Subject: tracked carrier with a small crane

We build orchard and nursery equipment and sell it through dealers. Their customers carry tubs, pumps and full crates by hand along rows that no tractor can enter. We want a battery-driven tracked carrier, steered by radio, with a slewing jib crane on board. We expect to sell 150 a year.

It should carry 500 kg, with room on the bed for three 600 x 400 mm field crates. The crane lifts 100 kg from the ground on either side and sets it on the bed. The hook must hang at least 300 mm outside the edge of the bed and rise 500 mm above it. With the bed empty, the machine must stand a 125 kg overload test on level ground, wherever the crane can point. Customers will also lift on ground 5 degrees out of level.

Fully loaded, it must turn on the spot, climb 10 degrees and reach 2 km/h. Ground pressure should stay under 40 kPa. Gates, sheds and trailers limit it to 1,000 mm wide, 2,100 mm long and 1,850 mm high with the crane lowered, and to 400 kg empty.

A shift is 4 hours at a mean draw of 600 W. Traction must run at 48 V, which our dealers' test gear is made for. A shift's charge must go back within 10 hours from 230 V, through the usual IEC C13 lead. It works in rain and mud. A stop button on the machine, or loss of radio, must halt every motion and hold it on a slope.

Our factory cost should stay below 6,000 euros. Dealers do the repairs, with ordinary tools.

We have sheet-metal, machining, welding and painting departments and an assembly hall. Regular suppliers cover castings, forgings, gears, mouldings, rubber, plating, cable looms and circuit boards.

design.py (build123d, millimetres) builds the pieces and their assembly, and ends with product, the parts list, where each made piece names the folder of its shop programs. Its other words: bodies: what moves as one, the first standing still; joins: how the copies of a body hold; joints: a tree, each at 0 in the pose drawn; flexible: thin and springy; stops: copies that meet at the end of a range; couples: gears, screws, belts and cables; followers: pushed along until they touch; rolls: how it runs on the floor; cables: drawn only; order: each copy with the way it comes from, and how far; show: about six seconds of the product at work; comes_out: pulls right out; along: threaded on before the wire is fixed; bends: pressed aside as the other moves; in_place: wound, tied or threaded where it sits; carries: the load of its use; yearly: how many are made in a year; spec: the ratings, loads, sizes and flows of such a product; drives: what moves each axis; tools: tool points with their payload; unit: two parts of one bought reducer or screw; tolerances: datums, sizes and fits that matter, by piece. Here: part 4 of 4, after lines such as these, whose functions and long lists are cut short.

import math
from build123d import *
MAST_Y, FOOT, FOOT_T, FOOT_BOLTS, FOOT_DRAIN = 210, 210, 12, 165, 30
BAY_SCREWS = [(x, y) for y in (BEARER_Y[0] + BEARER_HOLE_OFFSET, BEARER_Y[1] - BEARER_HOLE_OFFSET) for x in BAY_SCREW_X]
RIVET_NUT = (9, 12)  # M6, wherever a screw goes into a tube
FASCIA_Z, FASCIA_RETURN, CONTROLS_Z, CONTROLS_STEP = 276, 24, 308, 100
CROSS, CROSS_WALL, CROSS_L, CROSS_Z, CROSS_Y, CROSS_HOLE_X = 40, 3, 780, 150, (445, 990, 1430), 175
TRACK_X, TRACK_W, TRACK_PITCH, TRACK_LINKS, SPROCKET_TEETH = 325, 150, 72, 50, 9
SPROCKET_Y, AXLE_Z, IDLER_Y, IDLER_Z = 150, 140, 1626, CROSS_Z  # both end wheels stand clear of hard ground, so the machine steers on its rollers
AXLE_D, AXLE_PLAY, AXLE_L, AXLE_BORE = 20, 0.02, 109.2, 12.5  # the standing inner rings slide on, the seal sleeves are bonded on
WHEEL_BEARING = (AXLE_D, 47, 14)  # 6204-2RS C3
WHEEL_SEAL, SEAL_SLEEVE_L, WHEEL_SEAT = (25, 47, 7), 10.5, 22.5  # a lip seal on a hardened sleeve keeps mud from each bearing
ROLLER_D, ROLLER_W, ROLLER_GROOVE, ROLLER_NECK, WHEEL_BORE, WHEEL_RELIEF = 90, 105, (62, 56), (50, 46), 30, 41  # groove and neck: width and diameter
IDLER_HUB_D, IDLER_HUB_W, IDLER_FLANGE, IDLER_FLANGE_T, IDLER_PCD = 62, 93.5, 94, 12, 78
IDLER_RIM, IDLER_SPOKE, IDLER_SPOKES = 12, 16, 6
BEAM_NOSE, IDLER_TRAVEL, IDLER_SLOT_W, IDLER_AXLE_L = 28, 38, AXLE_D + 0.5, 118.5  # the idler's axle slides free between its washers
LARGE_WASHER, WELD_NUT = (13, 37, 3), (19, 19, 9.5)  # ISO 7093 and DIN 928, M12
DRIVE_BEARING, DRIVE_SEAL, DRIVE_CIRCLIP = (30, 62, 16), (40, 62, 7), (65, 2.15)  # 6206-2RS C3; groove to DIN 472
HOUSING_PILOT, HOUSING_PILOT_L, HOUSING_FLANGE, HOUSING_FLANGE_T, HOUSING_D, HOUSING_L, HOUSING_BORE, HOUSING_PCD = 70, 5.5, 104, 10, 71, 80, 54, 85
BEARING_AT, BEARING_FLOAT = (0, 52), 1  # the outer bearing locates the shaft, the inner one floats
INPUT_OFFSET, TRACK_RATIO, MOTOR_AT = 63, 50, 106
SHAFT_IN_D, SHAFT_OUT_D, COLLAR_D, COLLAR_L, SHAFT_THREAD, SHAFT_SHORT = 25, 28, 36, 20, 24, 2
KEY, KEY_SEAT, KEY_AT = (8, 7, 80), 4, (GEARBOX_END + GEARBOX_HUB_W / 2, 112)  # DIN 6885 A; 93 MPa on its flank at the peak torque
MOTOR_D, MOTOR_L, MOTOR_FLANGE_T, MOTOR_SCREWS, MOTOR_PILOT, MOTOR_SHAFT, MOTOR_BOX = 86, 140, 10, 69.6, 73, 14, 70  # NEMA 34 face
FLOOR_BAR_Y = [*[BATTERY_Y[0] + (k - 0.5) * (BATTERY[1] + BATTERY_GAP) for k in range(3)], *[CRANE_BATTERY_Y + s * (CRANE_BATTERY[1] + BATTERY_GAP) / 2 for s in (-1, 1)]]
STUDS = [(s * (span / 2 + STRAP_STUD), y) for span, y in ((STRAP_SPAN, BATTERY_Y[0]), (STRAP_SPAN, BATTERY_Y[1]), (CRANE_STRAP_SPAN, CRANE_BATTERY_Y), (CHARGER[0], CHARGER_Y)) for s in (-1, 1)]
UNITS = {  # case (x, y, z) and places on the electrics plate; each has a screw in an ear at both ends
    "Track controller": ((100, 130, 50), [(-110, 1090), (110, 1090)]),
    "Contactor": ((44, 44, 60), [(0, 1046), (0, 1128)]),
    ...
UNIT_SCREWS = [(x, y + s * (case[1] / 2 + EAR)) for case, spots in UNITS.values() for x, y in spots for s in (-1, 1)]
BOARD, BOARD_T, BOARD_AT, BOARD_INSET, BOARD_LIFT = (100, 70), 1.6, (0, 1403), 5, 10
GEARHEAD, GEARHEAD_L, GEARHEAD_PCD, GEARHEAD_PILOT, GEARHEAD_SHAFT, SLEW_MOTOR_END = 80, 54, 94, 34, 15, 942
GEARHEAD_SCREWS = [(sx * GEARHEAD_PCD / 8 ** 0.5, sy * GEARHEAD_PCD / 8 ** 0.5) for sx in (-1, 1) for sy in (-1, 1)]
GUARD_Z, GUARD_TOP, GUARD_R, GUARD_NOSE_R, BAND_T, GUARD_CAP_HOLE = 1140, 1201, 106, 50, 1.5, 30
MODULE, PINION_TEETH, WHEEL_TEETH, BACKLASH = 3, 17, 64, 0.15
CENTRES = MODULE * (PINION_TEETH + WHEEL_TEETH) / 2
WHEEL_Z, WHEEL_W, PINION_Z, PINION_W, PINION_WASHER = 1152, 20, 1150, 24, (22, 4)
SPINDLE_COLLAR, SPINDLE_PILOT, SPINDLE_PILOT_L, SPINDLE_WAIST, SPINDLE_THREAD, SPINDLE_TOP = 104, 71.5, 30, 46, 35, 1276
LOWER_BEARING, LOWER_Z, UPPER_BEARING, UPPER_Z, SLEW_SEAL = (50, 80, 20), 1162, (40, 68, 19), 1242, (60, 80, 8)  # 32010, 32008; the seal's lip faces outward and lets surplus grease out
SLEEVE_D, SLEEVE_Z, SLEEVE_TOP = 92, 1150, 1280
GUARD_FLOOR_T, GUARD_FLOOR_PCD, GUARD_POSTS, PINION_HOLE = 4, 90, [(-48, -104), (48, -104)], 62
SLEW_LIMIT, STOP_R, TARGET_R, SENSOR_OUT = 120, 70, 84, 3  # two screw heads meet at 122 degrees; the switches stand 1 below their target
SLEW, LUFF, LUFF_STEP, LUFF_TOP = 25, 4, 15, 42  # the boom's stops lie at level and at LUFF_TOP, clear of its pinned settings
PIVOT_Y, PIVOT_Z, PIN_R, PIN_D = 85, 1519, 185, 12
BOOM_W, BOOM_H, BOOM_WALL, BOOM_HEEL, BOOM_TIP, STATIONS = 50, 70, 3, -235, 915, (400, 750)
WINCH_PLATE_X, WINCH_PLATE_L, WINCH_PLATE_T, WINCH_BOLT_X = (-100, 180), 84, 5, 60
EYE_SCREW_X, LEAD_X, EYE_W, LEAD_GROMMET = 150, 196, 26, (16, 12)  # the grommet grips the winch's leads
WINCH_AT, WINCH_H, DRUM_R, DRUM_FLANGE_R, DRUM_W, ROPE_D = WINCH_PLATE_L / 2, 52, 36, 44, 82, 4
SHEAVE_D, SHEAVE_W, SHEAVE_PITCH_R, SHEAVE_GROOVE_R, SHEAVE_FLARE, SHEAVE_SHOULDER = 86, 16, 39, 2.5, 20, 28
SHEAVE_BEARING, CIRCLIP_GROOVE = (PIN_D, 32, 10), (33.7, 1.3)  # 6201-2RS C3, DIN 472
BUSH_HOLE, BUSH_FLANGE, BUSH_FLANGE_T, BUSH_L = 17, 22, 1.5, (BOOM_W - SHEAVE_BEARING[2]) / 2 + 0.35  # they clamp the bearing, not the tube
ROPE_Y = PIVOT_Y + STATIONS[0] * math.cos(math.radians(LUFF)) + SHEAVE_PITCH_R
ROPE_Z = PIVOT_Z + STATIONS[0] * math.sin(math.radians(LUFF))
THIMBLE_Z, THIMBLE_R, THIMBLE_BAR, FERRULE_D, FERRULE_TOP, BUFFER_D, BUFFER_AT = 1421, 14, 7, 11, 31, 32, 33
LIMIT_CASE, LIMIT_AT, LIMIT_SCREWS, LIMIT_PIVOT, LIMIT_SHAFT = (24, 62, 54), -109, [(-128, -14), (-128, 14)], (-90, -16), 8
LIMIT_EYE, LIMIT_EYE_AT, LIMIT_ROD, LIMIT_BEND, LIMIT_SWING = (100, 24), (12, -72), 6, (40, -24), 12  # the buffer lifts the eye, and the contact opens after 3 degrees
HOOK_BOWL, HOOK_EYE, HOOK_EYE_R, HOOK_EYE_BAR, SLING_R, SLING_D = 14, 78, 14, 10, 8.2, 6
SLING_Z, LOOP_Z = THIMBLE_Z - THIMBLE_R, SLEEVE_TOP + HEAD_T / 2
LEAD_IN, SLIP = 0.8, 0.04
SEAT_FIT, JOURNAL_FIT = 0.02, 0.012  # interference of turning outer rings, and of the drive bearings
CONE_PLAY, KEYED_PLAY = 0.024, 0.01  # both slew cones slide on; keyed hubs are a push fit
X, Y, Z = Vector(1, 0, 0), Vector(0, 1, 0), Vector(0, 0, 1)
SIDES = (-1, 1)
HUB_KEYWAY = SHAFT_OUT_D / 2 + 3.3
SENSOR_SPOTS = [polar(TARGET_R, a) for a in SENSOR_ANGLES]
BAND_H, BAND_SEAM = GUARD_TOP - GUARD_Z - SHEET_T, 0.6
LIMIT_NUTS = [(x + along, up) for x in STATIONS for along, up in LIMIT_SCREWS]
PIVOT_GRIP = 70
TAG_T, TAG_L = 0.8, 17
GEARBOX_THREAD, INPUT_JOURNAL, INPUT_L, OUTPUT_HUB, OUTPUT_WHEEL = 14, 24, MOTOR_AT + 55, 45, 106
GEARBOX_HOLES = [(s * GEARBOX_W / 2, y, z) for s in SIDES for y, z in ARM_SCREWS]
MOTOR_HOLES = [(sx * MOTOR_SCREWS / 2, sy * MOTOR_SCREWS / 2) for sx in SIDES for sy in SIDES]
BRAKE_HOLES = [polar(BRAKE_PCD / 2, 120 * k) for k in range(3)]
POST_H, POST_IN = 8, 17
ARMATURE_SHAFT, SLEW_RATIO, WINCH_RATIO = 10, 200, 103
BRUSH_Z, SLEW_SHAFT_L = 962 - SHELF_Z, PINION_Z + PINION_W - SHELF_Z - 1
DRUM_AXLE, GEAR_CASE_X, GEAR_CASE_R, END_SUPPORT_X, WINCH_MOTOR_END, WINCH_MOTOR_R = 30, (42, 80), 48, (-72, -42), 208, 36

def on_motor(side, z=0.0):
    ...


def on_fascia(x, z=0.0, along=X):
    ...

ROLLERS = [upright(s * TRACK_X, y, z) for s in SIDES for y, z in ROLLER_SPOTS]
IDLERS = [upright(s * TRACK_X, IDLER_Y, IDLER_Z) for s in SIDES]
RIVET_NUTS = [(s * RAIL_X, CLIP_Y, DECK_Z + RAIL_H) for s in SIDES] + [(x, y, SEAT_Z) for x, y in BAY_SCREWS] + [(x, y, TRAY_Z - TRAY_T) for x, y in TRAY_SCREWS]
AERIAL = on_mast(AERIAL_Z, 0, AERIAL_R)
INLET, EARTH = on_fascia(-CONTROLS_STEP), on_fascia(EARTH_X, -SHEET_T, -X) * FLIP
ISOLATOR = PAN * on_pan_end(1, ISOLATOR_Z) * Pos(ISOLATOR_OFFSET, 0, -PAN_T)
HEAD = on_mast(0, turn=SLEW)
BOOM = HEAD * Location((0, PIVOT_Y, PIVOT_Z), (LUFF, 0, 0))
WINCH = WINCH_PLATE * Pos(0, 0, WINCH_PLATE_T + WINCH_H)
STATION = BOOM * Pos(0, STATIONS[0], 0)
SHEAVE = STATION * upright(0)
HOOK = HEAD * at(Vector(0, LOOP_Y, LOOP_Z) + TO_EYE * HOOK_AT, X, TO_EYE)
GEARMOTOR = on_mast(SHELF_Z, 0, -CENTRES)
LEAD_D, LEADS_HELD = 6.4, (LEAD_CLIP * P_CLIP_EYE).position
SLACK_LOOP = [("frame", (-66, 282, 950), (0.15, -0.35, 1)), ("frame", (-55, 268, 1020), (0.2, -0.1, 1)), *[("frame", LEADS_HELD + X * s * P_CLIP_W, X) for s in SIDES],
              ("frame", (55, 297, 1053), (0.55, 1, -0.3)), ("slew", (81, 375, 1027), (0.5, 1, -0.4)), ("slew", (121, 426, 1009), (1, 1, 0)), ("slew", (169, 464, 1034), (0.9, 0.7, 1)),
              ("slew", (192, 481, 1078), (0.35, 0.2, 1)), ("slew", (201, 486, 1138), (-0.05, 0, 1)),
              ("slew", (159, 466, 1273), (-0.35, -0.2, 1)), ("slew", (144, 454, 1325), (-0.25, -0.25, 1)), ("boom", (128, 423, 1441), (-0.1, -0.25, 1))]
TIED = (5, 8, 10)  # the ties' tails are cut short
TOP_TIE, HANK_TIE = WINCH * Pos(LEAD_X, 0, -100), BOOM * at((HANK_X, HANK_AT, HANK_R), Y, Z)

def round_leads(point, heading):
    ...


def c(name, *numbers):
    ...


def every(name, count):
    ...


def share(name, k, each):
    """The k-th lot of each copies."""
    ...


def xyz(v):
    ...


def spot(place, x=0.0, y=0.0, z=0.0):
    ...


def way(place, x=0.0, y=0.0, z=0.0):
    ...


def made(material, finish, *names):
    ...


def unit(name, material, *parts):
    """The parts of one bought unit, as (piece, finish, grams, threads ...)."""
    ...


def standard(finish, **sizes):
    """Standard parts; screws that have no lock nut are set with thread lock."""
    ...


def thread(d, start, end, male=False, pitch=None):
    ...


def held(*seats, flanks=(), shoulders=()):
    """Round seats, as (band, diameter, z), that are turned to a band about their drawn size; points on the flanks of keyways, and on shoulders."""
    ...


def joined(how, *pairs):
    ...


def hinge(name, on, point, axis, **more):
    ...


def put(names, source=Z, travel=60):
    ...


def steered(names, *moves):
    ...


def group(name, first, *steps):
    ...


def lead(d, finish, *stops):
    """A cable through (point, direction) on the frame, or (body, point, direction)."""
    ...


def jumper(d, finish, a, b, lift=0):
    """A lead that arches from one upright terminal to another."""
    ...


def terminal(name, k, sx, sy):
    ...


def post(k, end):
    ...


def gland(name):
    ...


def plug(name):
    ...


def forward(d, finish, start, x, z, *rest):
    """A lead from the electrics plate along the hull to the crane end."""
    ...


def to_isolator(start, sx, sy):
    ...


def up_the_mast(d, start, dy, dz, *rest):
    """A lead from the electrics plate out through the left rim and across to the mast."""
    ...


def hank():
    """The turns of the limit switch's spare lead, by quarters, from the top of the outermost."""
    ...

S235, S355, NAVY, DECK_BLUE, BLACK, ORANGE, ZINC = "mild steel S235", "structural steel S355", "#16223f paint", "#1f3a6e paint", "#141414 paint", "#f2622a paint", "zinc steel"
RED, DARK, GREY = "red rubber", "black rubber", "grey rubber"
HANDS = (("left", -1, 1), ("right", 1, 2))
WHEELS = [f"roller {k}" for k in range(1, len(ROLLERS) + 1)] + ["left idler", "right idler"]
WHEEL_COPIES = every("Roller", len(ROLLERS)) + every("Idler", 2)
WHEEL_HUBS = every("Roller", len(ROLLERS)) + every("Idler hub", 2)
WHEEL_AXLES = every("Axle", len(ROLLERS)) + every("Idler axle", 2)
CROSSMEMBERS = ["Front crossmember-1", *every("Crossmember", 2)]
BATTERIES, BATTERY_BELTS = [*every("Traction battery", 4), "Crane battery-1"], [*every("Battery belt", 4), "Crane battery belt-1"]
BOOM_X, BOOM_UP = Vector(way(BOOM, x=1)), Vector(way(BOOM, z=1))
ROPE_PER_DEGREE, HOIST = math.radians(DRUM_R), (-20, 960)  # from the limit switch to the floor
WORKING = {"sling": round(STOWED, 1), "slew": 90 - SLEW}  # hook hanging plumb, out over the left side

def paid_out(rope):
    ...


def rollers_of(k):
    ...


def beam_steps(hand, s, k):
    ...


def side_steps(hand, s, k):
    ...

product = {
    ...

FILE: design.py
    "pieces": {
        **made(S235, BLACK, "Hull pan", "Front crossmember", "Crossmember", "Torque pin", "Sill", "Sill cap", "Control panel", "Fender", "Bearer", "Backing plate", "Panel rib", "Floor rib", "Harness tab", "Battery divider", "Floor bar", "Battery strap", "Crane battery strap",
               "Guard floor", "Guard band", "Guard lid", "Motor bracket", "Winch plate", "Lead eye"),
        **made(S355, BLACK, "Hull side", "Drive doubler", "Beam plate", "Beam web", "Tension block", "Fork leg", "Torque arm"),
        **made(S355, "#22262b paint", "Boom", "Boom stub"),
        **made(S235, NAVY, "End rim", "Left rim", "Right rim", "Side rail", "Rail cap", "Panel lug"),
        **made(S355, DECK_BLUE, "Crane panel", "Bay floor", "Raised panel"),
        **made(S355, NAVY, "Lashing eye"),
        **made(S235, ORANGE, "Mast foot", "Gusset", "Saddle", "Aerial tab", "Cheek tie", "Stowing loop"),
        **made(S355, ORANGE, "Column", "Spindle", "Sleeve", "Head flange", "Cheek"),
        "Mast tab": {"folder": "panel_lug", "material": S235, "finish": ORANGE},
        **made(S235, ZINC, "Panel clip", "Shaft spacer", "End washer", "Pinion washer"),
        **made("steel C45", BLACK, "Roller", "Idler hub", "Bearing housing"),  # the crane's rating counts on the weight of steel wheels
        **made("steel C45", ZINC, "Axle", "Idler axle", "Sprocket hub", "Sheave", "Sheave bush"),
        **made("alloy steel 42CrMo4", "blackened steel", "Drive shaft", "Slew wheel", "Slew pinion"),
        **made("wear steel 450 HB", BLACK, "Sprocket", "Idler"),
        **made("aluminium 5052-H32", "aluminium", "Electrics plate"),
        **made("FR4", "green", "Relay board"),
        **standard(ZINC, Deck_washer="ISO7089 M12", Axle_washer="ISO7089 M12", Pivot_washer="ISO7089 M10", Axle_bolt="ISO4017 M12x130", Idler_bolt="ISO4017 M12x140", Idler_nut="ISO7040 M12",
                   Idler_screw="ISO4762 M6x25", Tension_nut="ISO4032 M12", Arm_screw="ISO7380 M8x16", Earth_nut="ISO4032 M5", Limit_screw="ISO4762 M6x35",
                   Skirt_screw="ISO7380 M6x10", Clip_screw="ISO4017 M6x16", Tension_screw="ROD M12x150", Tension_lock_nut="ISO4035 M12", Housing_screw="ISO4762 M8x20",
                   End_bolt="ISO4017 M10x30", Sprocket_screw="ISO4762 M10x30", Motor_screw="ISO4762 M6x20", Brake_screw="ISO4762 M4x45", Strap_stud="STUD M6x16", Strap_washer="ISO7089 M6", Strap_nut="ISO7040 M6",
                   Plate_screw="ISO7380 M6x16", Unit_screw="ISO7380 M5x8", Board_screw="ISO4762 M3x6", Inlet_screw="ISO10642 M3x12", Inlet_nut="ISO4032 M3", Guard_floor_screw="ISO7380 M6x16",
                   Slew_stop_screw="ISO4762 M6x12", Slew_stop_nut="ISO7040 M6", Limit_target_screw="ISO4017 M6x12", Post_nut="ISO4035 M6", Gearhead_washer="ISO7089 M6",
                   Switch_nut="ISO4035 M8x1", Bracket_screw="ISO7380 M8x20", Gearhead_screw="ISO4017 M6x20", Pinion_screw="ISO4017 M5x16", Wheel_screw="ISO4762 M8x25",
                   Head_screw="ISO4762 M8x20", Pivot_nut="ISO7040 M10", Winch_bolt="ISO4017 M8x20", Sheave_nut="ISO7040 M12"),
        **standard("blackened steel", Panel_bolt="ISO4017 M12x20", Mast_bolt="ISO4017 M12x35", Bay_screw="ISO7380 M6x16", Guard_screw="ISO7380 M6x12", Lead_eye_screw="ISO7380 M6x16", Lead_eye_nut="ISO7040 M6", Sheave_bolt="ISO4017 M12x70",
                   Rope_keeper="ISO7380 M6x60", Rope_keeper_nut="ISO7040 M6"),
        **unit("self-adhesive EPDM foam pad 80 x 25 x 10", "foam", ("Battery pad", DARK, 4)),
        **unit("self-adhesive EPDM foam strip 3.5 x 3", "foam", ("Panel seal", DARK, 4)),
        **unit("self-adhesive EPDM foam strip 10 x 7", "foam", ("Skirt seal", DARK, 8)),
        **unit("self-adhesive EPDM foam strip 20 x 3.5, 720 long", "foam", ("Battery belt", DARK, 7)),
        **unit("self-adhesive EPDM foam strip 20 x 3.5, 520 long", "foam", ("Crane battery belt", DARK, 5)),
        **standard("steel", Wheel_bearing_inner_ring="BEARING 6204", Wheel_bearing_outer_ring="BEARING 6204", Sheave_bearing_inner_ring="BEARING 6201", Sheave_bearing_outer_ring="BEARING 6201"),
        **unit("rubber track 150 x 72 x 50, steel cores and cords", "rubber", ("Rubber track", "#4a443f rubber", 17000)),
        **unit("hardened and ground inner sleeve LR 20 x 25 x 10.5", "bearing steel 100Cr6", ("Seal sleeve", "ground steel", 14)),
        **unit("rotary shaft seal 25 x 47 x 7, type AS, nbr", "rubber", ("Wheel seal", DARK, 17)),
        **unit("square weld nut DIN 928 M12", "steel", ("Axle nut", BLACK, 18, thread(12, (0, 0, 0), (0, 0, WELD_NUT[2])))),
        **unit("large washer ISO 7093 M12, 37 x 3", "steel", ("Idler washer", ZINC, 22)),
        **unit("large washer ISO 7093 M12, 13 x 37 x 3", "steel", ("Tension washer", ZINC, 22)),
        **unit("internal circlip DIN 472 62 x 2", "spring steel", ("Drive circlip", "blackened steel", 11)),
        **unit("flanged polyurethane bush 16 x 30 x 12, 90 Shore A", "rubber", ("Arm bush", DARK, 9)),
        **unit("shim ring DIN 988 12 x 18 x 1.5", "steel", ("Pivot shim", ZINC, 1.6)),
        **unit("sealed ball bearing 6206-2RS C3, 30 x 62 x 16", "bearing steel 100Cr6", ("Drive bearing inner ring", "steel", 70), ("Drive bearing outer ring", "steel", 130)),
        **unit("rotary shaft seal 40 x 62 x 7, type AS, nbr", "rubber", ("Drive seal", DARK, 26)),
        **unit("rotary shaft seal 60 x 80 x 8, type A, nbr", "rubber", ("Slew seal", DARK, 38)),
        **unit("parallel key DIN6885 A 8 x 7 x 80, steel C45", "steel C45", ("Key", "steel", 34)),
        **unit("helical-hypoid gearbox size 63, 50:1, hollow output 25, 200 N m continuous, 400 N m momentary", "aluminium",
               ("Gearbox housing", "#7d93ad paint", 3300, *[thread(8, p, (p[0] - math.copysign(GEARBOX_THREAD, p[0]), *p[1:])) for p in GEARBOX_HOLES],
                *[thread(6, (x, MOTOR_AT, INPUT_OFFSET + z), (x, MOTOR_AT - 12, INPUT_OFFSET + z)) for x, z in MOTOR_HOLES]), ("Gearbox output", "steel", 2400), ("Gearbox input", "steel", 600)),
        **unit("brushless motor 48 V 750 W, 3000 rpm, 2.4 N m, Hall sensors", "steel",
               ("Track motor stator", BLACK, 3000, *[thread(4, (x, y, MOTOR_L), (x, y, MOTOR_L - 12)) for x, y in BRAKE_HOLES]), ("Track motor rotor", "steel", 1400)),
        **unit("spring-applied brake 4 N m, 48 V, bore 14, with latching hand release", "steel", ("Brake body", ZINC, 920), ("Brake disc", "black linings", 80)),
        **unit("LiFePO4 traction battery 12.8 V 70 Ah, rated for four in series, with built-in 100 A BMS: protection, balancing and thermistor", "ABS", ("Traction battery", "#3c5a48 plastic", 7500)),
        **unit("sealed lead-acid battery 12 V 20 Ah", "ABS", ("Crane battery", "dark grey plastic", 5800)),
        **unit("brushless motor controller 48 V 45 A with brake output", "aluminium", ("Track controller", "aluminium", 650)),
        **unit("DC contactor 100 A, 12 V coil", "PA6", ("Contactor", "black plastic", 220)),
        **unit("bolt-down fuse 80 A 80 V in its holder", "PA6", ("Fuse holder", "black plastic", 90)),
        **unit("blade fuses 10 A and 5 A, 58 V, in a two-way holder", "PA6", ("Small fuse holder", "black plastic", 40)),
        **unit("blade fuses 5 A, 10 A and 15 A, 32 V, in a three-way holder", "PA6", ("Crane fuse holder", "black plastic", 60)),
        **unit("potted winch load limiter 12 V: current relay set to 35 A, 0.3 s start delay, latching until lowered", "PA6", ("Load limiter", "black plastic", 150)),
        **unit("potted reversing DC motor driver 12 V 15 A with ramp set to 0.2 s, brake output and current limit set to 5.5 A", "aluminium", ("Slew driver", "aluminium", 180)),
        **unit("isolated on-board battery charger, 230 V to 48 V 6 A, for 16 LiFePO4 cells, IP67, with mains fuse and drive-inhibit contact", "aluminium", ("Charger", "aluminium", 1300)),
        **unit("two-pole isolator switch 100 A 60 V", "PA6", ("Isolator body", "black plastic", 170, thread(22, (0, 0, 0), (0, 0, 12), True, 1.5)),
               ("Isolator nut", "black plastic", 4, thread(22, (0, 0, 0), (0, 0, 6), pitch=1.5)), ("Isolator key", "red plastic", 10)),
        **unit("potted DC converter 48 V to 13.8 V, 10 A", "aluminium", ("Converter", "aluminium", 300)),
        **unit("reversing winch contactor 12 V 200 A", "PA6", ("Winch contactor", "black plastic", 450)),
        # The transmitter of the set stays with the operator
        **unit("radio remote control set 433 MHz: portable transmitter with two sticks and a stop key, and its paired receiver 12 V, two proportional and five switched outputs", "ABS", ("Receiver", "dark grey plastic", 150)),

        **unit("board pillar M3 x 10 + 4, male-female hexagon standoff", "brass", ("Board standoff", "brass", 2, thread(3, (0, 0, 0), (0, 0, -4), True), thread(3, (0, 0, BOARD_LIFT), (0, 0, BOARD_LIFT - 6.6)))),
        **unit("male-female hexagon standoff M6 x 55 + 8, steel", "steel", ("Guard post", ZINC, 35, thread(6, (0, 0, 0), (0, 0, -8), True), thread(6, (0, 0, BAND_H - GUARD_FLOOR_T), (0, 0, BAND_H - GUARD_FLOOR_T - 13)))),
        **unit("stub antenna 433 MHz with bulkhead nut", "brass", ("Aerial", "black plastic", 12, thread(6, (0, 0, 0), (0, 0, -11), True, 0.75)), ("Aerial nut", "brass", 1, thread(6, (0, 0, 0), (0, 0, 3), pitch=0.75))),
        **unit("flush rivet nut M6, knurled", "steel", ("Rivet nut", ZINC, 3, thread(6, (0, 0, 0), (0, 0, RIVET_NUT[1])))),
        **unit("flush rivet nut M6, knurled, for a 3 mm wall", "steel", ("Boom rivet nut", ZINC, 3, thread(6, (0, 0, 0), (0, 0, RIVET_NUT[1])))),
        **unit("push-in cable grommet, 25 mm hole, 19 mm bore", "rubber", ("Grommet", DARK, 2)),
        **unit("emergency stop switch, 40 mm mushroom head, 22 mm hole, latching, 2 NC", "PA6", ("Emergency stop body", "black plastic", 14, thread(22, (0, 0, -13), (0, 0, -0.5), True, 1.5)), ("Emergency stop head", "#f0382e plastic", 14),
               ("Emergency stop nut", "grey plastic", 4, thread(22, (0, 0, 0), (0, 0, 6), pitch=1.5)), ("Emergency stop contacts", "grey plastic", 28)),
        **unit("snap-in battery meter 48 V, 48 x 29, set for LiFePO4", "ABS", ("Battery meter", "black plastic", 18), ("Battery meter window", "#4b4a66 plastic", 2)),
        **unit("mains inlet IEC 60320 C14, 250 V 10 A, screwed", "PA6", ("Charging inlet", "black plastic", 12)),
        **unit("insulating boot for a C14 inlet", "rubber", ("Inlet boot", DARK, 7)),
        **unit("weld stud M5 x 12, ISO 13918 PT", "steel", ("Earth stud", "copper", 2, thread(5, (0, 0, TAG_T), (0, 0, 12), True))),
        **unit("crimp ring terminal M5, toothed", "brass", ("Earth tag", "brass", 1)),
        **unit("limit switch IP67 with sprung rod lever and rope eye, positive-break NC contact, 12 V 5 A", "steel", ("Hoist limit switch", "#1c2230 paint", 170), ("Hoist limit lever", "blackened steel", 75)),
        **unit("rubber rope stopper ball 32 for 4 mm rope", "rubber", ("Rope buffer", DARK, 18)),
        **unit("inductive proximity switch M8, 1.5 mm, 12 V, two-wire, normally closed", "stainless steel", ("Slew limit switch", "steel", 15, thread(8, (0, 0, 0), (0, 0, -28), True, 1))),
        **unit("domed hole plug 30 mm", "PA6", ("Guard cap", "black plastic", 5)),
        **unit("DC gear motor 12 V 90 W, 1800 rpm, 80 mm gearbox 200:1, with built-in spring brake 0.15 N m and suppression capacitors", "aluminium",
               ("Slew gearhead", "#c2b8aa paint", 1100, *[thread(6, (x, y, 0), (x, y, -16)) for x, y in GEARHEAD_SCREWS]), ("Slew motor", "#c2b8aa paint", 1500), ("Slew motor rotor", "copper", 700), ("Slew brake disc", "black linings", 30), ("Brush cap", "black plastic", 5),
               ("Slew gearmotor shaft", "steel", 320, thread(5, (0, 0, SLEW_SHAFT_L), (0, 0, SLEW_SHAFT_L - 14)))),
        **unit("taper roller bearing 32010, 50 x 80 x 20", "bearing steel 100Cr6", ("Lower bearing cup", "ground steel", 120), ("Lower bearing cone", "ground steel", 250)),
        **unit("taper roller bearing 32008, 40 x 68 x 19", "bearing steel 100Cr6", ("Upper bearing cup", "ground steel", 89), ("Upper bearing cone", "ground steel", 181)),
        **unit("self-locking bearing nut GUK M35 x 1.5", "steel", ("Bearing nut", ZINC, 85, thread(SPINDLE_THREAD, (0, 0, 0), (0, 0, 11), pitch=1.5))),
        **unit("cone grease nipple DIN 71412, M6", "steel", ("Grease nipple", ZINC, 3, thread(6, (0, 0, -5.5), (0, 0, 0), True))),
        **unit("shoulder screw 12 x 70, M10, ISO 7379, 12.9, zinc flake to ISO 10683", "steel", ("Pivot bolt", "zinc flake steel", 90, thread(10, (0, 0, -PIVOT_GRIP), (0, 0, -PIVOT_GRIP - 16), True))),
        **unit("ball detent pin 12 x 70, stainless", "stainless steel", ("Boom pin", "steel", 80)),
        **unit("electric winch, 907 kg: gear motor 12 V 600 W, planetary 103:1, spring brake, 15 m of 4 mm rope", "steel",
               ("Winch frame", "#23241f paint", 2200, *[thread(8, (s * WINCH_BOLT_X, 0, -WINCH_H), (s * WINCH_BOLT_X, 0, 18 - WINCH_H)) for s in SIDES]), ("Winch motor", BLACK, 1600),
               ("Winch motor rotor", "copper", 700), ("Winch drum", ZINC, 1900), ("Winch clutch knob", "brass", 70)),
        **unit("nylon cable tie 4.8 x 160, cut short", "PA6", ("Cable tie", "white plastic", 0.3)),
        **unit("nylon cable tie 4.8 x 200, cut short", "PA6", ("Harness tie", "white plastic", 0.4)),
        **unit("push-in cable grommet, 16 mm hole, 12 mm bore", "rubber", ("Lead grommet", DARK, 1)),
        **unit("cable P-clip 12 x 15 for M6, with EPDM liner", "steel", ("Lead clip", ZINC, 9)),
        **unit("cable P-clip 12 x 15 for M6, with EPDM liner", "rubber", ("Lead clip liner", DARK, 1)),
        "Lead clip screw, thread lock": {"bought": "ISO7380 M6x8", "finish": ZINC},
        **unit("internal circlip DIN 472 32 x 1.2", "spring steel", ("Sheave circlip", "blackened steel", 2)),
        **unit("rope thimble with swaged ferrule for 4 mm rope", "steel", ("Rope thimble", ZINC, 40)),
        **unit("endless wire-rope sling, 6 mm, 500 kg", "steel", ("Sling", ZINC, 100)),
        "Hook": {"bought": "forged eye hook 500 kg with spring safety latch", "material": "steel", "finish": ZINC, "grams": 220},
        "Hook latch": {"bought": "forged eye hook 500 kg with spring safety latch", "material": "spring steel", "finish": ZINC, "grams": 3, "flexible": True},
    },
    "bodies": {
        "frame": [],
        **{f"{hand} track": [n for name, each in (("Drive shaft", 1), ("Key", 2), ("Drive bearing inner ring", 2), ("Shaft spacer", 1), ("Sprocket hub", 1), ("End washer", 2), ("End bolt", 2), ("Sprocket", 1),
                                                  ("Sprocket screw", 4), ("Gearbox output", 1)) for n in share(name, k, each)] for hand, s, k in HANDS},
        **{f"{hand} motor": c("Track motor rotor", k) + c("Gearbox input", k) + c("Brake disc", k) for hand, s, k in HANDS},
        **{name: [hub, *share("Wheel bearing outer ring", k, 2), *share("Wheel seal", k, 2), *(c("Idler", k - len(ROLLERS)) + share("Idler screw", k - len(ROLLERS), IDLER_SPOKES) if k > len(ROLLERS) else [])]
           for k, (name, hub) in enumerate(zip(WHEELS, WHEEL_HUBS), 1)},
        "slew": ["Sleeve-1", "Slew wheel-1", *every("Wheel screw", 6), *c("Slew stop screw", 2, 3), *every("Limit target screw", 2), "Lower bearing cup-1", "Upper bearing cup-1", "Slew seal-1", "Grease nipple-1", "Head flange-1", *every("Cheek", 2),
                 *every("Cheek tie", 2), "Stowing loop-1", *every("Head screw", 4), "Pivot bolt-1", "Pivot shim-1", "Pivot washer-1", "Pivot nut-1",
                 *every("Cable tie", len(TIED))],  # these only bundle the loop, which trails the head
        "slew pinion": ["Slew gearmotor shaft-1", "Slew pinion-1", "Pinion washer-1", "Pinion screw-1"],
        "slew motor": ["Slew motor rotor-1", "Slew brake disc-1"],
        "winch motor": ["Winch motor rotor-1"],
        "boom pin": ["Boom pin-1"],
        "boom": ["Boom-1", "Winch plate-1", "Winch frame-1", "Winch motor-1", "Winch clutch knob-1", *every("Winch bolt", 2), "Lead eye-1", "Lead grommet-1", "Lead eye screw-1", "Lead eye nut-1",
                 "Sheave bearing inner ring-1", *every("Sheave bush", 2), "Sheave bolt-1", "Sheave nut-1", "Rope keeper-1", "Rope keeper nut-1",
                 "Boom stub-1", *every("Boom rivet nut", len(LIMIT_NUTS)), "Hoist limit switch-1", *every("Limit screw", 2), *c("Cable tie", 4, 5)],
        "hoist limit": ["Hoist limit lever-1"],
        "winch": ["Winch drum-1"],
        "sheave": ["Sheave-1", "Sheave bearing outer ring-1", "Sheave circlip-1"],
        "hoist": ["Rope thimble-1", "Rope buffer-1"],
        "sling": ["Sling-1", "Hook-1", "Hook latch-1"],
        "stop button": ["Emergency stop head-1"],
        "isolator": ["Isolator key-1"],
    },
    "joins": [
        # MIG fillet welds, stitched on the thin sheet
        *[j for k, side_rim in ((1, "Left rim-1"), (2, "Right rim-1")) for j in joined(
            "weld", (f"Hull side-{k}", "Hull pan-1"), (f"Drive doubler-{k}", f"Hull side-{k}"), (f"Sill-{k}", f"Hull side-{k}"), (f"Sill cap-{k}", f"Sill-{k}"), (f"Sill cap-{k + 2}", f"Sill-{k}"), ("Control panel-1", f"Sill-{k}"),
            (f"Fender-{k}", f"Sill-{k}"), (f"Fender-{k}", side_rim), ("Backing plate-1", side_rim), (f"Side rail-{k}", side_rim), (f"Rail cap-{k}", f"Side rail-{k}"), (f"Rail cap-{k + 2}", f"Side rail-{k}"),
            (f"Panel rib-{k}", "Raised panel-1"), (f"Cheek-{k}", "Head flange-1"), *[(f"Cheek-{k}", tie) for tie in every("Cheek tie", 2)],
            *[(end, other) for end in every("End rim", 2) + every("Bearer", 2) for other in (side_rim, f"Sill-{k}")],
            (f"Torque pin-{k}", f"Drive doubler-{k}"), *[(f"Beam web-{k}", plate) for plate in share("Beam plate", k, 2)], *[(leg, f"Tension block-{k}") for leg in share("Fork leg", k, 2)],
            *[(nut, f"Beam plate-{k + 1}") for nut in c("Axle nut", *rollers_of(k))], *[(member, plate) for member in CROSSMEMBERS for plate in (f"Hull side-{k}", *share("Beam plate", k, 2))])],
        *joined("weld", *zip(every("Lashing eye", 4), ("Left rim-1", "Left rim-1", "Right rim-1", "Right rim-1")), ("Hull pan-1", "End rim-2"), ("Earth stud-1", "Control panel-1"), ("Aerial tab-1", "Column-1"), ("Boom stub-1", "Boom-1"),
                ("Backing plate-1", "End rim-1"), ("Backing plate-1", "Bearer-1"), ("Column-1", "Mast foot-1"), ("Spindle-1", "Column-1"),
                *[(g, other) for g in every("Gusset", 3) for other in ("Column-1", "Mast foot-1")], *[(s, "Column-1") for s in every("Saddle", 3)], ("Guard band-1", "Guard lid-1"),
                ("Stowing loop-1", "Head flange-1"), ("Winch plate-1", "Boom-1"), ("Floor rib-1", "Bay floor-1"), ("Harness tab-1", "Sill-1"), *[(d, "Hull pan-1") for d in every("Battery divider", 2)],
                *[(bar, other) for bar in every("Floor bar", len(FLOOR_BAR_Y)) for other in ("Hull pan-1", *every("Hull side", 2))], *[(lug, "End rim-2") for lug in every("Panel lug", 2)], ("Mast tab-1", "Column-1")),
        ["Hook-1", "Sling-1", "linked"],
        # Every pressed ring also stands against a shoulder
        *joined("press", *[(ring, wheel) for k, wheel in enumerate(WHEEL_HUBS, 1) for ring in share("Wheel bearing outer ring", k, 2) + share("Wheel seal", k, 2)],
                *[(part, f"Bearing housing-{k}") for k in (1, 2) for part in (f"Drive bearing outer ring-{2 * k}", f"Drive seal-{k}")], *zip(every("Arm bush", 2), every("Torque pin", 2)),
                *[(ring, f"Drive shaft-{k}") for k in (1, 2) for ring in share("Drive bearing inner ring", k, 2)],
                *[(stud, "Hull pan-1") for stud in every("Strap stud", len(STUDS))],  # self-clinching, with a flush head that isn't drawn
                *[(part, "Sleeve-1") for part in ("Lower bearing cup-1", "Upper bearing cup-1", "Slew seal-1")], ("Sheave bearing outer ring-1", "Sheave-1"),
                ("Inlet boot-1", "Charging inlet-1"), ("Rope buffer-1", "Rope thimble-1")),
        *joined("snap", ("Battery meter-1", "Control panel-1"), ("Guard cap-1", "Guard lid-1"), ("Sheave circlip-1", "Sheave-1"), ("Lead grommet-1", "Lead eye-1"),
                *zip(every("Drive circlip", 2), every("Bearing housing", 2)), *zip(every("Arm bush", 2), every("Torque arm", 2)),
                *zip(every("Grommet", 3), ("Left rim-1", "Left rim-1", "Harness tab-1"))),
        *joined("crimp", *zip(every("Rivet nut", len(RIVET_NUTS)), c("Side rail", 1, 2) + c("Bearer", 1, 1, 1, 1, 2, 2, 2, 2) + c("Crossmember", 1, 1, 2, 2)),
                *[(nut, "Boom-1") for nut in every("Boom rivet nut", len(LIMIT_NUTS))]),
        *joined("glue", *zip(every("Battery pad", 5), (*c("Battery strap", 1, 1, 2, 2), "Crane battery strap-1")), ("Panel seal-1", "Crane panel-1"), ("Skirt seal-1", "Bearer-2"),
                *zip(BATTERY_BELTS, BATTERIES)),
        # Anaerobic retaining compound of medium strength holds each sleeve against the drag of its seal, and shuts the gap under it
        *joined("glue", *[(sleeve, axle) for k, axle in enumerate(WHEEL_AXLES, 1) for sleeve in share("Seal sleeve", k, 2)]),
    ],
    "joints": [
        *[hinge(f"{hand} track", "frame", (s * TRACK_X, SPROCKET_Y, AXLE_Z), -X) for hand, s, k in HANDS],
        *[hinge(f"{hand} motor", "frame", on_motor(s).position, Y) for hand, s, k in HANDS],
        *[hinge(name, "frame", place.position, -X) for name, place in zip(WHEELS, ROLLERS + IDLERS)],
        # The limit switches end the slew; its hard stop lies 2 degrees further
        hinge("slew", "frame", (0, MAST_Y, SLEEVE_Z), Z, range=[-SLEW_LIMIT - SLEW, SLEW_LIMIT - SLEW], after={"sling": WORKING["sling"]}),
        hinge("slew pinion", "frame", GEARMOTOR.position, Z),
        hinge("slew motor", "frame", GEARMOTOR.position, Z),
        {"name": "boom pin", "type": "slide", "on": "slew", "moves": "boom pin", "at": spot(BOOM, y=-PIN_R), "axis": xyz(BOOM_X), "range": [0, 90], "comes_out": True},
        # The unloaded boom is raised by hand and pinned in one of three holes; a sprung ball that isn't drawn keeps the pin in
        hinge("boom", "slew", BOOM.position, BOOM_X, range=[-LUFF, LUFF_TOP - LUFF], after={"boom pin": 90, "sling": WORKING["sling"], "winch": 200}, holds_by=["Boom pin-1", "Boom-1"]),
        # The drum holds 15 m of rope. The limit switch ends the lift, and trips before the stowed sling is taut; the range is that at the boom's lowest setting
        hinge("winch", "boom", WINCH.position, BOOM_X, range=[int(rope / ROPE_PER_DEGREE) for rope in HOIST], after=WORKING),
        hinge("hoist limit", "boom", spot(STATION, 0, *LIMIT_PIVOT), BOOM_X, range=[0, LIMIT_SWING]),
        hinge("winch motor", "boom", WINCH.position, BOOM_X),
        hinge("sheave", "boom", SHEAVE.position, -BOOM_X),
        {"name": "hoist", "type": "cord", "on": "boom", "moves": "hoist", "at": spot(HEAD, 0, ROPE_Y, ROPE_Z), "range": list(HOIST)},
        hinge("sling", "hoist", spot(HEAD, 0, ROPE_Y, SLING_Z), BOOM_X, slack=True),
        {"name": "stop button", "type": "slide", "on": "frame", "moves": "stop button", "at": spot(on_fascia(CONTROLS_STEP)), "axis": [0, 1, 0], "range": [0, 5]},  # twisted to let go
        hinge("isolator", "frame", ISOLATOR.position, way(ISOLATOR, z=1), range=[0, 90]),
    ],
    "stops": [{"joint": "boom", "at": -LUFF, "between": ["Boom stub-1", "Cheek tie-1"]}, {"joint": "boom", "at": LUFF_TOP - LUFF, "between": ["Boom-1", "Cheek tie-2"]}],
    "followers": [{"joint": "hoist limit", "between": ["Hoist limit lever-1", "Rope buffer-1"], "toward": -1}],
    "bends": [["Hook latch-1", "Stowing loop-1"]],
    "couples": [
        *[{"follows": f"{hand} motor", "drive": f"{hand} track", "ratio": TRACK_RATIO, "between": [f"Gearbox input-{k}", f"Gearbox output-{k}"], "unit": True} for hand, s, k in HANDS],
        *[{"follows": name, "drive": f"{hand} track", "between": [copy, f"Sprocket-{k}"], "belt": f"Rubber track-{k}"}
          for hand, s, k in HANDS for name, copy, place in zip(WHEELS, WHEEL_COPIES, ROLLERS + IDLERS) if place.position.X * s > 0],
        {"follows": "slew pinion", "drive": "slew", "ratio": -WHEEL_TEETH / PINION_TEETH, "between": ["Slew pinion-1", "Slew wheel-1"]},
        {"follows": "slew motor", "drive": "slew pinion", "ratio": SLEW_RATIO, "between": ["Slew motor rotor-1", "Slew gearmotor shaft-1"], "unit": True},
        {"follows": "winch motor", "drive": "winch", "ratio": WINCH_RATIO, "between": ["Winch motor rotor-1", "Winch drum-1"], "unit": True},
        {"follows": "hoist", "drive": "winch", "ratio": ROPE_PER_DEGREE, "drum": "Winch drum-1"},
    ],
    "drives": [
        # At a friction of 0.6 a turn on the spot takes 85 N m empty and 208 N m with 500 kg aboard; the controllers' 45 A set the peak
        *[{"joint": f"{hand} track", "by": [f"Track motor stator-{k}", f"Track motor rotor-{k}"], "rated": 110, "peak": 250, "speed": 360, "brake": True} for hand, s, k in HANDS],
        # The driver's 5.5 A keep the slew within what the gearhead bears; the brake holds 113 N m, which is 100 kg at the inner station on a slope of 12 degrees
        {"joint": "slew", "by": ["Slew motor-1", "Slew motor rotor-1"], "rated": 90, "peak": 130, "speed": 14, "brake": True},
        # What the bought winch gives; the load limiter stops the lift at 125 kg, 44 N m
        {"joint": "winch", "by": ["Winch motor-1", "Winch motor rotor-1"], "rated": 75, "peak": 190, "speed": 165, "brake": True},
    ],
    "tools": [{"on": "Hook-1", "at": spot(HOOK, -HOOK_BOWL), "payload_kg": 100}],
    "rolls": {"along": [0, 1, 0], "wheels": [[f"{hand} track", f"Sprocket-{k}"] for hand, s, k in HANDS]},
    "carries": [{"on": ["Bay floor-1", "Raised panel-1"], "newtons": 4900}],
    # Supply rails, all under the deck
    #   48 V: four 12.8 V 70 Ah LiFePO4 batteries (51.2 V, 100 A), 80 A fuse, isolator, contactor 1, then both track controllers (45 A peak each) on 10 mm2.
    #     Each controller drives its motor (three phases and sensors in one cable) and releases its brake (0.4 A).
    #     They stop driving at 46 V and feed back no more than 57.6 V, both ahead of the batteries' own cut-outs.
    #     Converter and meter share a 5 A fuse behind the isolator.
    #   230 V: the inlet feeds only the isolated charger, so its pins are dead when unplugged; its earth goes to a stud of its own.
    #     The charger gives 6 A, up to 56.8 V, to the batteries through a 10 A fuse ahead of the isolator.
    #   12 V: 20 Ah battery, charged at 10 A by the converter (15 A fuse); 80 A fuse, isolator, contactor 2, load limiter, then the winch contactor (30 A at 100 kg) on 10 mm2.
    #     The slew driver (10 A fuse) also hangs behind contactor 2; it reverses the slew motor (5.5 A at most) and releases its brake.
    #     The relay board (5 A fuse) switches the contactors' coils and feeds the receiver.
    #   Every lead under 10 mm2 starts at its own fuse.
    #   Inputs: the receiver commands both controllers and the board; each slew limit switch opens the command of its own direction.
    #     The hoist's limit switch, the load limiter and the relay board's tilt switch, set to 5 degrees, lie in series with the winch contactor's lifting coil; lowering stays free.
    #   Stop circuit: the board's radio-link relay, both contacts of the stop button and the charger's inhibit contact lie in series with the coils
    #     of all three contactors, which cut every motor. Without power all four brakes close; the tracks' have hand releases for towing.
    #   Grey cables, and those to motors and switches, have several cores; where a unit has a plug they end on its nearest stud
    "cables": [
        lead(ROPE_D, "steel", ("boom", spot(WINCH, z=-DRUM_R), way(BOOM, y=1, z=-0.04)), ("boom", spot(BOOM, 0, STATIONS[0], SHEAVE_PITCH_R), way(BOOM, y=1)),
             ("boom", spot(HEAD, 0, ROPE_Y - SHEAVE_PITCH_R * (1 - 0.5 ** 0.5), ROPE_Z + SHEAVE_PITCH_R * 0.5 ** 0.5), way(HEAD, y=1, z=-1)), ("boom", spot(HEAD, 0, ROPE_Y, ROPE_Z), -Z),
             ("hoist", spot(HEAD, 0, ROPE_Y, THIMBLE_Z + FERRULE_TOP), -Z)),
        *[jumper(7, RED, post(a, ea), post(b, eb)) for a, ea, b, eb in ((3, -1, 1, 1), (1, -1, 2, -1), (2, 1, 4, -1))],
        jumper(7, RED, post(4, 1), terminal("Fuse holder", 1, 1, -1), 50),
        to_isolator(terminal("Fuse holder", 1, -1, 1), 1, 1), to_isolator(terminal("Contactor", 1, -1, 1), 1, -1),
        *[jumper(7, RED, terminal("Contactor", 1, 1, 1), terminal("Track controller", k, -s, 1), 50) for hand, s, k in HANDS],
        *[jumper(7, DARK, post(3, 1), terminal("Track controller", k, -s, -1), 45) for hand, s, k in HANDS],
        jumper(7, RED, terminal("Contactor", 1, -1, 1), terminal("Small fuse holder", 1, -1, 1), 45),
        jumper(4, RED, terminal("Small fuse holder", 1, -1, -1), terminal("Converter", 1, -1, -1), 60),
        jumper(7, RED, terminal("Fuse holder", 1, -1, 1), terminal("Small fuse holder", 1, 1, 1)),
        jumper(4, RED, terminal("Small fuse holder", 1, 1, -1), gland("plus"), 75), jumper(4, DARK, terminal("Track controller", 2, -1, -1), gland("minus"), 60),
        jumper(4, DARK, terminal("Track controller", 2, -1, -1), terminal("Converter", 1, 1, -1)),
        jumper(4, RED, terminal("Converter", 1, -1, 1), terminal("Crane fuse holder", 1, 1, 1)),
        jumper(4, DARK, terminal("Converter", 1, 1, 1), post(0, -1), 70),
        jumper(7, RED, post(0, 1), terminal("Fuse holder", 2, 1, 1)),
        to_isolator(terminal("Fuse holder", 2, -1, -1), -1, 1), to_isolator(terminal("Contactor", 2, -1, 1), -1, -1),
        *[jumper(7, RED, start, terminal("Crane fuse holder", 1, sx, -1), 30)
          for sx, start in ((-1, terminal("Contactor", 2, -1, 1)), (0, terminal("Contactor", 2, 1, 1)), (1, terminal("Fuse holder", 2, 1, -1)))],
        jumper(7, RED, terminal("Contactor", 2, 1, 1), terminal("Load limiter", 1, 1, -1), 65),
        jumper(7, RED, terminal("Load limiter", 1, -1, -1), terminal("Winch contactor", 1, 1, -1)),
        jumper(7, DARK, post(0, -1), terminal("Winch contactor", 1, 1, 1)),
        jumper(4, RED, terminal("Crane fuse holder", 1, -1, 1), plug("power")),
        jumper(4, RED, terminal("Crane fuse holder", 1, 0, 1), terminal("Slew driver", 1, -1, -1)),
        *[jumper(4, DARK, terminal("Winch contactor", 1, 1, 1), end) for end in (plug("power"), terminal("Slew driver", 1, 1, -1))],
        jumper(5, GREY, plug("winch"), terminal("Winch contactor", 1, -1, 1)),
        jumper(4, GREY, plug("hoist"), terminal("Load limiter", 1, 1, 1)), jumper(4, GREY, plug("slew"), terminal("Slew driver", 1, 1, 1)), jumper(4, GREY, plug("stop"), gland("inhibit"), 90),
        *[jumper(4, GREY, plug("coils"), terminal("Contactor", k, 1, -1), 60) for k in (1, 2)],
        jumper(6, GREY, terminal("Receiver", 1, -1, 1), plug("radio")),
        *[jumper(4, GREY, terminal("Receiver", 1, s, -1), terminal("Track controller", k, s, 1), 80) for hand, s, k in HANDS],
        up_the_mast(3, terminal("Receiver", 1, 1, 1), 7, 0.2, ((-50, 305, 822), (1, -0.3, -0.5)), (spot(AERIAL, z=-11), Z)),
        *[forward(10, DARK, terminal("Track controller", k, s, -1), s * 150, 285, ((s * 140, 400, 283), (-s * 0.3, -1, -0.1)), (spot(on_motor(s, MOTOR_BOX), MOTOR_D / 2 + 6, s * 15), -Z)) for hand, s, k in HANDS],
        *[forward(4, GREY, terminal("Track controller", k, s, -1), s * 168, 272, ((s * 160, 445, 268), (-s * 0.3, -1, -0.1)), (spot(on_motor(s, MOTOR_L + 22), 0, s * MOTOR_D / 2), -Z)) for hand, s, k in HANDS],
        forward(6, GREY, plug("stop"), 100, 308, (spot(on_fascia(CONTROLS_STEP, -47)), -Y)),
        *[forward(3, colour, terminal("Converter", 1, s, -1), s * 8, 312, (spot(on_fascia(s * 8, -20)), -Y)) for colour, s in ((RED, -1), (DARK, 1))],
        lead(7, DARK, (gland("mains"), Z), ((-60, 1545, 300), (0, -1, 0.3)), ((-60, 1400, 320), -Y), ((-CONTROLS_STEP, 900, 318), -Y), ((-CONTROLS_STEP, 120, CONTROLS_Z), -Y), (spot(INLET, 0, 2, -24), -Y)),
        lead(3, "#7fae2e rubber", (spot(INLET, 0, 2, -24), Y), (spot(INLET, 14, 2, -62), X), (spot(INLET, 26, 1, -30), -Y), (spot(EARTH, TAG_L, 0, TAG_T + 2.5), X)),
        *[up_the_mast(LEAD_D, terminal("Winch contactor", 1, -1, s), s * LEAD_D / 2, 4, *[(body, spot(round_leads(p, heading), s * LEAD_D / 2), heading) for body, p, heading in SLACK_LOOP],
                      *[("boom", p, BOOM_UP) for p in (spot(TOP_TIE, 0, s * LEAD_D / 2), spot(WINCH, LEAD_X, s * LEAD_D / 2, -WINCH_MOTOR_R - 1))]) for s in SIDES],
        up_the_mast(4, plug("hoist"), 1.2, -1.2, *[(body, spot(round_leads(p, heading), y=2 * LEAD_D / 3), heading) for body, p, heading in SLACK_LOOP], ("boom", spot(TOP_TIE, -2 * LEAD_D / 3), BOOM_UP),
                    ("boom", spot(WINCH, 160, 25, -70), way(BOOM, -1, 0.5)), ("boom", spot(BOOM, 48, 140, 24), way(BOOM, -0.4, 1, -0.1)), *hank(),
                    ("boom", spot(STATION, (BOOM_W + LIMIT_CASE[0]) / 2, LIMIT_AT - LIMIT_CASE[1] / 2 - POST_H), way(BOOM, y=1))),
        up_the_mast(6, terminal("Slew driver", 1, -1, 1), -3.5, -3, ((-80, 215, 905), (0.2, -1, 0.15)), ((-64, 130, 935), (0.2, -0.8, 1)), ((-GEARHEAD / 2, MAST_Y - CENTRES, 985), (1, -0.3, 0.5))),
        *[up_the_mast(3, plug("slew"), 2.5 + 2 * k, -5.5 + 3 * k, ((-45 + 16 * k, 318, 960), (0.5, -0.15, 1)), ((x, MAST_Y + y, GUARD_Z - 70), Z), ((x, MAST_Y + y, GUARD_Z + GUARD_FLOOR_T + SENSOR_OUT - 35), Z)) for k, (x, y) in enumerate(SENSOR_SPOTS)],
    ],
    "order": [
        # Each weldment is powder coated before studs, rivet nuts and grommets go in
        {"put": ["Hull pan-1"]}, *[step for hand, s, k in HANDS for step in (group(f"{hand} wall", c("Hull side", k), put(c("Drive doubler", k), X * -s), put(c("Torque pin", k), X * -s)), put([f"@{hand} wall"], X * s))],
        put(every("Floor bar", len(FLOOR_BAR_Y)), Z, 220), put(every("Battery divider", 2), Z, 220), put(CROSSMEMBERS, X, CROSS_L),
        *[step for hand in HANDS for step in beam_steps(*hand)],
        put(every("Sill", 2)), put(c("Sill cap", 1, 2), -Y), put(c("Sill cap", 3, 4), Y), group("control panel", ["Control panel-1"], put(["Earth stud-1"], Y)), put(["@control panel"]),
        put(every("Fender", 2)), put(every("Bearer", 2)), put(every("End rim", 2)),
        put(["Left rim-1", "Right rim-1"]), put(c("Lashing eye", 1, 2), -X), put(c("Lashing eye", 3, 4), X), put(["Backing plate-1", "Harness tab-1", *every("Panel lug", 2)]), put(every("Side rail", 2)), put(c("Rail cap", 1, 2), -Y), put(c("Rail cap", 3, 4), Y), put(every("Strap stud", len(STUDS)), -Z, 20), put(every("Rivet nut", len(RIVET_NUTS))),
        *[step for hand in HANDS for step in side_steps(*hand)],
        put(["Emergency stop body-1", "Emergency stop head-1"], -Y), *[steered([name], Y * 130, X * 50, Z * 120) for name in ("Emergency stop nut-1", "Emergency stop contacts-1")],
        put(["Battery meter-1", "Battery meter window-1"], -Y), put(["Charging inlet-1"], -Y), put(every("Inlet screw", 2), -Y), put(every("Inlet nut", 2), Y, 12),
        *[steered([name], Y * 130, X * -100, Z * 120) for name in ("Inlet boot-1", "Earth tag-1", "Earth nut-1")], put(["Charger-1"], Z, 320),
        steered(["Isolator body-1"], way(ISOLATOR, z=-30), Z * 200), put(["Isolator nut-1"], way(ISOLATOR, z=1)), put(["Isolator key-1"], way(ISOLATOR, z=1)),
        put(["Grommet-1"], -X, 15), put(["Grommet-2"], X, 15), steered(["Grommet-3"], X * -15, Z * 100),
        *[step for k, (battery, belt) in enumerate(zip(BATTERIES, BATTERY_BELTS), 1) for step in (group(f"battery {k}", [battery], put([belt], -Z, 30)), put([f"@battery {k}"], Z, 380))],
        *[step for k, (name, pads) in enumerate((("Battery strap-1", (1, 2)), ("Battery strap-2", (3, 4)), ("Crane battery strap-1", (5,))), 1)
          for step in (group(f"strap {k}", [name], put(c("Battery pad", *pads), -Z, 190)), put([f"@strap {k}"], Z, 380))],
        put(every("Strap washer", len(STUDS)), Z, 20), put(every("Strap nut", len(STUDS)), Z, 20),
        group("electrics", ["Electrics plate-1"], put([n for name, (case, spots) in UNITS.items() for n in every(name, len(spots))]), put(every("Unit screw", len(UNIT_SCREWS)), Z, 15),
              put(every("Board standoff", 4), Z, 10), put(["Relay board-1"]), put(every("Board screw", 4), Z, 10)),
        put(["@electrics"], Z, 280), put(every("Plate screw", 4), Z, 280),
        {"put": ["Harness tie-1"], "in_place": "tied"}, group("bay floor", ["Bay floor-1"], put(["Floor rib-1"], -Z)), put(["@bay floor"], Z, 100), put(every("Bay screw", len(BAY_SCREWS)), Z, 15), put(["Skirt seal-1"]),
        group("raised panel", ["Raised panel-1"], put(every("Panel rib", 2), -Z)), put(["@raised panel"]),
        put(every("Skirt screw", 2), Y), put(every("Panel clip", 2)), put(every("Clip screw", 2)),
        group("crane panel", ["Crane panel-1"], put(["Panel seal-1"])), put(["@crane panel"]), put(every("Deck washer", 6)), put(every("Panel bolt", 6)),
        group("mast", ["Mast foot-1"], put(["Column-1"]), put(every("Gusset", 3)), put(every("Saddle", 3), -Y), put(["Mast tab-1", "Aerial tab-1"], Y), put(["Spindle-1"]),
              put(["Aerial-1"], Z, 20), put(["Aerial nut-1"], -Z, 15)),
        put(["@mast"]), put(c("Deck washer", 7, 8, 9, 10)), put(every("Mast bolt", 4)),
        group("guard floor", ["Guard floor-1"], put(["Slew stop screw-1", *every("Guard post", 2)]), put(every("Slew limit switch", 2), -Z), put([*every("Switch nut", 2), *every("Post nut", 2), "Slew stop nut-1"], -Z)), put(["@guard floor"], Z, 180),
        put(every("Guard floor screw", 4), Z, 20),
        # Both cups and the seal are pressed in on the bench; the cones slide onto the spindle
        group("sleeve", ["Sleeve-1"], put(["Upper bearing cup-1", "Upper bearing cone-1"]), put(["Lower bearing cup-1", "Lower bearing cone-1"], -Z),
              put(["Slew seal-1"], -Z), put(["Slew wheel-1"], -Z), put(every("Wheel screw", 6)), put(c("Slew stop screw", 2, 3) + every("Limit target screw", 2), -Z)),
        put(["@sleeve"], Z, 150), put(["Bearing nut-1"]),
        group("slew drive", ["Motor bracket-1"], put(["Slew gearhead-1", "Slew motor-1", "Slew motor rotor-1", "Slew brake disc-1", *every("Brush cap", 2), "Slew gearmotor shaft-1"], -Z, 70), put(every("Gearhead washer", 4)), put(every("Gearhead screw", 4)), put(["Slew pinion-1"]),
              put(["Pinion washer-1"]), put(["Pinion screw-1"])),
        steered(["@slew drive"], Z * -60, Y * -150), put(every("Bracket screw", 6), -Y, 25),
        group("guard", ["Guard band-1"], put(["Guard lid-1"])), put(["@guard"], Z, 150), put(every("Guard screw", 2)), put(["Guard cap-1"]), put(["Grease nipple-1"], way(HEAD, y=-1), 10),
        group("head", ["Head flange-1"], put(["Cheek-1"]), put(every("Cheek tie", 2), BOOM_X), put(["Cheek-2"], BOOM_X), put(["Stowing loop-1"], way(HEAD, y=1))), put(["@head"]), put(every("Head screw", 4), Z, 290),
        group("sheave", ["Sheave-1"], put(["Sheave bearing inner ring-1", "Sheave bearing outer ring-1"], BOOM_X, 20), put(["Sheave circlip-1"], BOOM_X, 10)),
        group("boom", ["Boom-1"], put(["Winch plate-1"], BOOM_UP), put(["Boom stub-1"], -BOOM_UP), put(every("Boom rivet nut", len(LIMIT_NUTS)), BOOM_X, 20),
              put(["@sheave"], BOOM_UP, 90), put(["Sheave bush-1"], -BOOM_X), put(["Sheave bush-2"], BOOM_X),
              put(["Sheave bolt-1"], -BOOM_X, 75), put(["Sheave nut-1"], BOOM_X, 25), put(["Rope keeper-1"], -BOOM_X, 75), put(["Rope keeper nut-1"], BOOM_X, 25),
              put(["Hoist limit switch-1", "Hoist limit lever-1"], BOOM_X, 80), put(every("Limit screw", 2), BOOM_X, 40),
              put(["Lead eye-1"], BOOM_UP), put(["Lead grommet-1"], BOOM_UP), put(["Lead eye screw-1"], BOOM_UP), put(["Lead eye nut-1"], -BOOM_UP),
              put(["Winch frame-1", "Winch motor-1", "Winch motor rotor-1", "Winch drum-1", "Winch clutch knob-1"], BOOM_UP), put(every("Winch bolt", 2), -BOOM_UP, 25)),
        put(["@boom"], BOOM_UP, 100), put(["Pivot bolt-1"], -BOOM_X, 90), put(["Pivot shim-1"], BOOM_X, 25), put(["Pivot washer-1"], BOOM_X, 25), put(["Pivot nut-1"], BOOM_X, 20), put(["Boom pin-1"], BOOM_X, 90),

        # The thimble is swaged on after reeving, and the sling is closed by a ferrule that isn't drawn
        group("rope end", ["Rope thimble-1"], put(["Rope buffer-1"])), put(["@rope end"], -Z), steered(["Hook-1", "Hook latch-1"], way(HOOK, x=-22), way(HOOK, y=-70)),
        {"put": ["Sling-1"], "in_place": "threaded"},
        # The loop is measured off from the boom's grommet before the clip is screwed shut on it
        put(["Lead clip-1", "Lead clip liner-1"], Y, 20), put(["Lead clip screw, thread lock-1"], Y, 20), {"put": every("Cable tie", len(TIED) + 2), "in_place": "tied"},
    ],
    "show": [
        {"move": {**paid_out(100), "sling": -14.8}, "seconds": 0.4},
        {"move": {"sling": WORKING["sling"], "boom pin": 90}, "seconds": 0.6},
        {"move": {"boom": LUFF_STEP, **paid_out(190)}, "seconds": 0.5},
        {"move": {"boom pin": 0}, "seconds": 0.3},
        {"move": {"slew": WORKING["slew"], **paid_out(940)}, "seconds": 1.3},
        {"move": paid_out(320), "seconds": 0.8},
        {"move": {"slew": -SLEW - 45}, "seconds": 1},
        {"move": {"slew": -SLEW, **paid_out(690)}, "seconds": 0.8},
        {"move": {"roll": 600}, "seconds": 1.3},
    ],
    "tolerances": {
        **{name: held(*[("JS6", WHEEL_BEARING[1] - SEAT_FIT, s * (w - WHEEL_SEAT) / 2) for s in SIDES], shoulders=[(WHEEL_RELIEF / 2 + 1, 0, s * (w / 2 - WHEEL_SEAT)) for s in SIDES])
           for name, w in (("Roller", ROLLER_W), ("Idler hub", IDLER_HUB_W))},
        "Axle": held(*[("js6", AXLE_D - AXLE_PLAY, s * (AXLE_L - WHEEL_SEAT) / 2) for s in SIDES], shoulders=[(AXLE_BORE / 2 + 1, 0, s * AXLE_L / 2) for s in SIDES]),
        "Idler axle": held(("js6", AXLE_D - AXLE_PLAY, 0), shoulders=[(AXLE_BORE / 2 + 1, 0, s * IDLER_AXLE_L / 2) for s in SIDES]),
        "Bearing housing": held(("H7", DRIVE_BEARING[1] + KEYED_PLAY, BEARING_AT[0] + 8), ("JS6", DRIVE_BEARING[1] - JOURNAL_FIT, BEARING_AT[1] + 8), ("js8", HOUSING_PILOT - SLIP, -2)),
        "Drive shaft": held(("js6", DRIVE_BEARING[0] + JOURNAL_FIT, BEARING_AT[1]), *[("js6", d - KEYED_PLAY, z) for z, d in zip(KEY_AT, (SHAFT_IN_D, SHAFT_OUT_D))],
                            flanks=[(d / 2 - 2.5, s * KEY[0] / 2, z) for z, d in zip(KEY_AT, (SHAFT_IN_D, SHAFT_OUT_D)) for s in SIDES]),
        "Spindle": held(("js6", LOWER_BEARING[0] - CONE_PLAY, LOWER_Z - GUARD_Z + 10), ("js6", UPPER_BEARING[0] - CONE_PLAY, UPPER_Z - GUARD_Z + 10)),
        "Sleeve": held(("JS6", LOWER_BEARING[1] - SEAT_FIT, LOWER_Z - SLEEVE_Z + 10), ("JS6", UPPER_BEARING[1] - SEAT_FIT, UPPER_Z - SLEEVE_Z + 10), ("js7", SLEEVE_D - SLIP, 10)),
        "Sheave": held(("JS6", SHEAVE_BEARING[1] - SEAT_FIT, 0)),
        "Sheave bush": held(("js9", BUSH_HOLE - 0.1, BUSH_L / 2), ("H9", PIN_D + 0.1, BUSH_L / 2)),
        "Sprocket hub": held(("H7", SHAFT_OUT_D, KEY_AT[1]), flanks=[(HUB_KEYWAY - 1.5, s * KEY[0] / 2, KEY_AT[1]) for s in SIDES]),
        "Slew wheel": held(("H7", SLEEVE_D, WHEEL_W / 2)),
        "Slew pinion": held(("H7", GEARHEAD_SHAFT, PINION_W / 2)),
    },
    "spec": {"grams": 305000, "size": [None, None, 1700], "volts": 48, "watts": 600, "run_hours": 4, "use": "vehicle, outdoor",
             "loads": [{"on": "Sheave bolt-1", "newtons": 1400, "way": [0, 0, -1]}]},
}
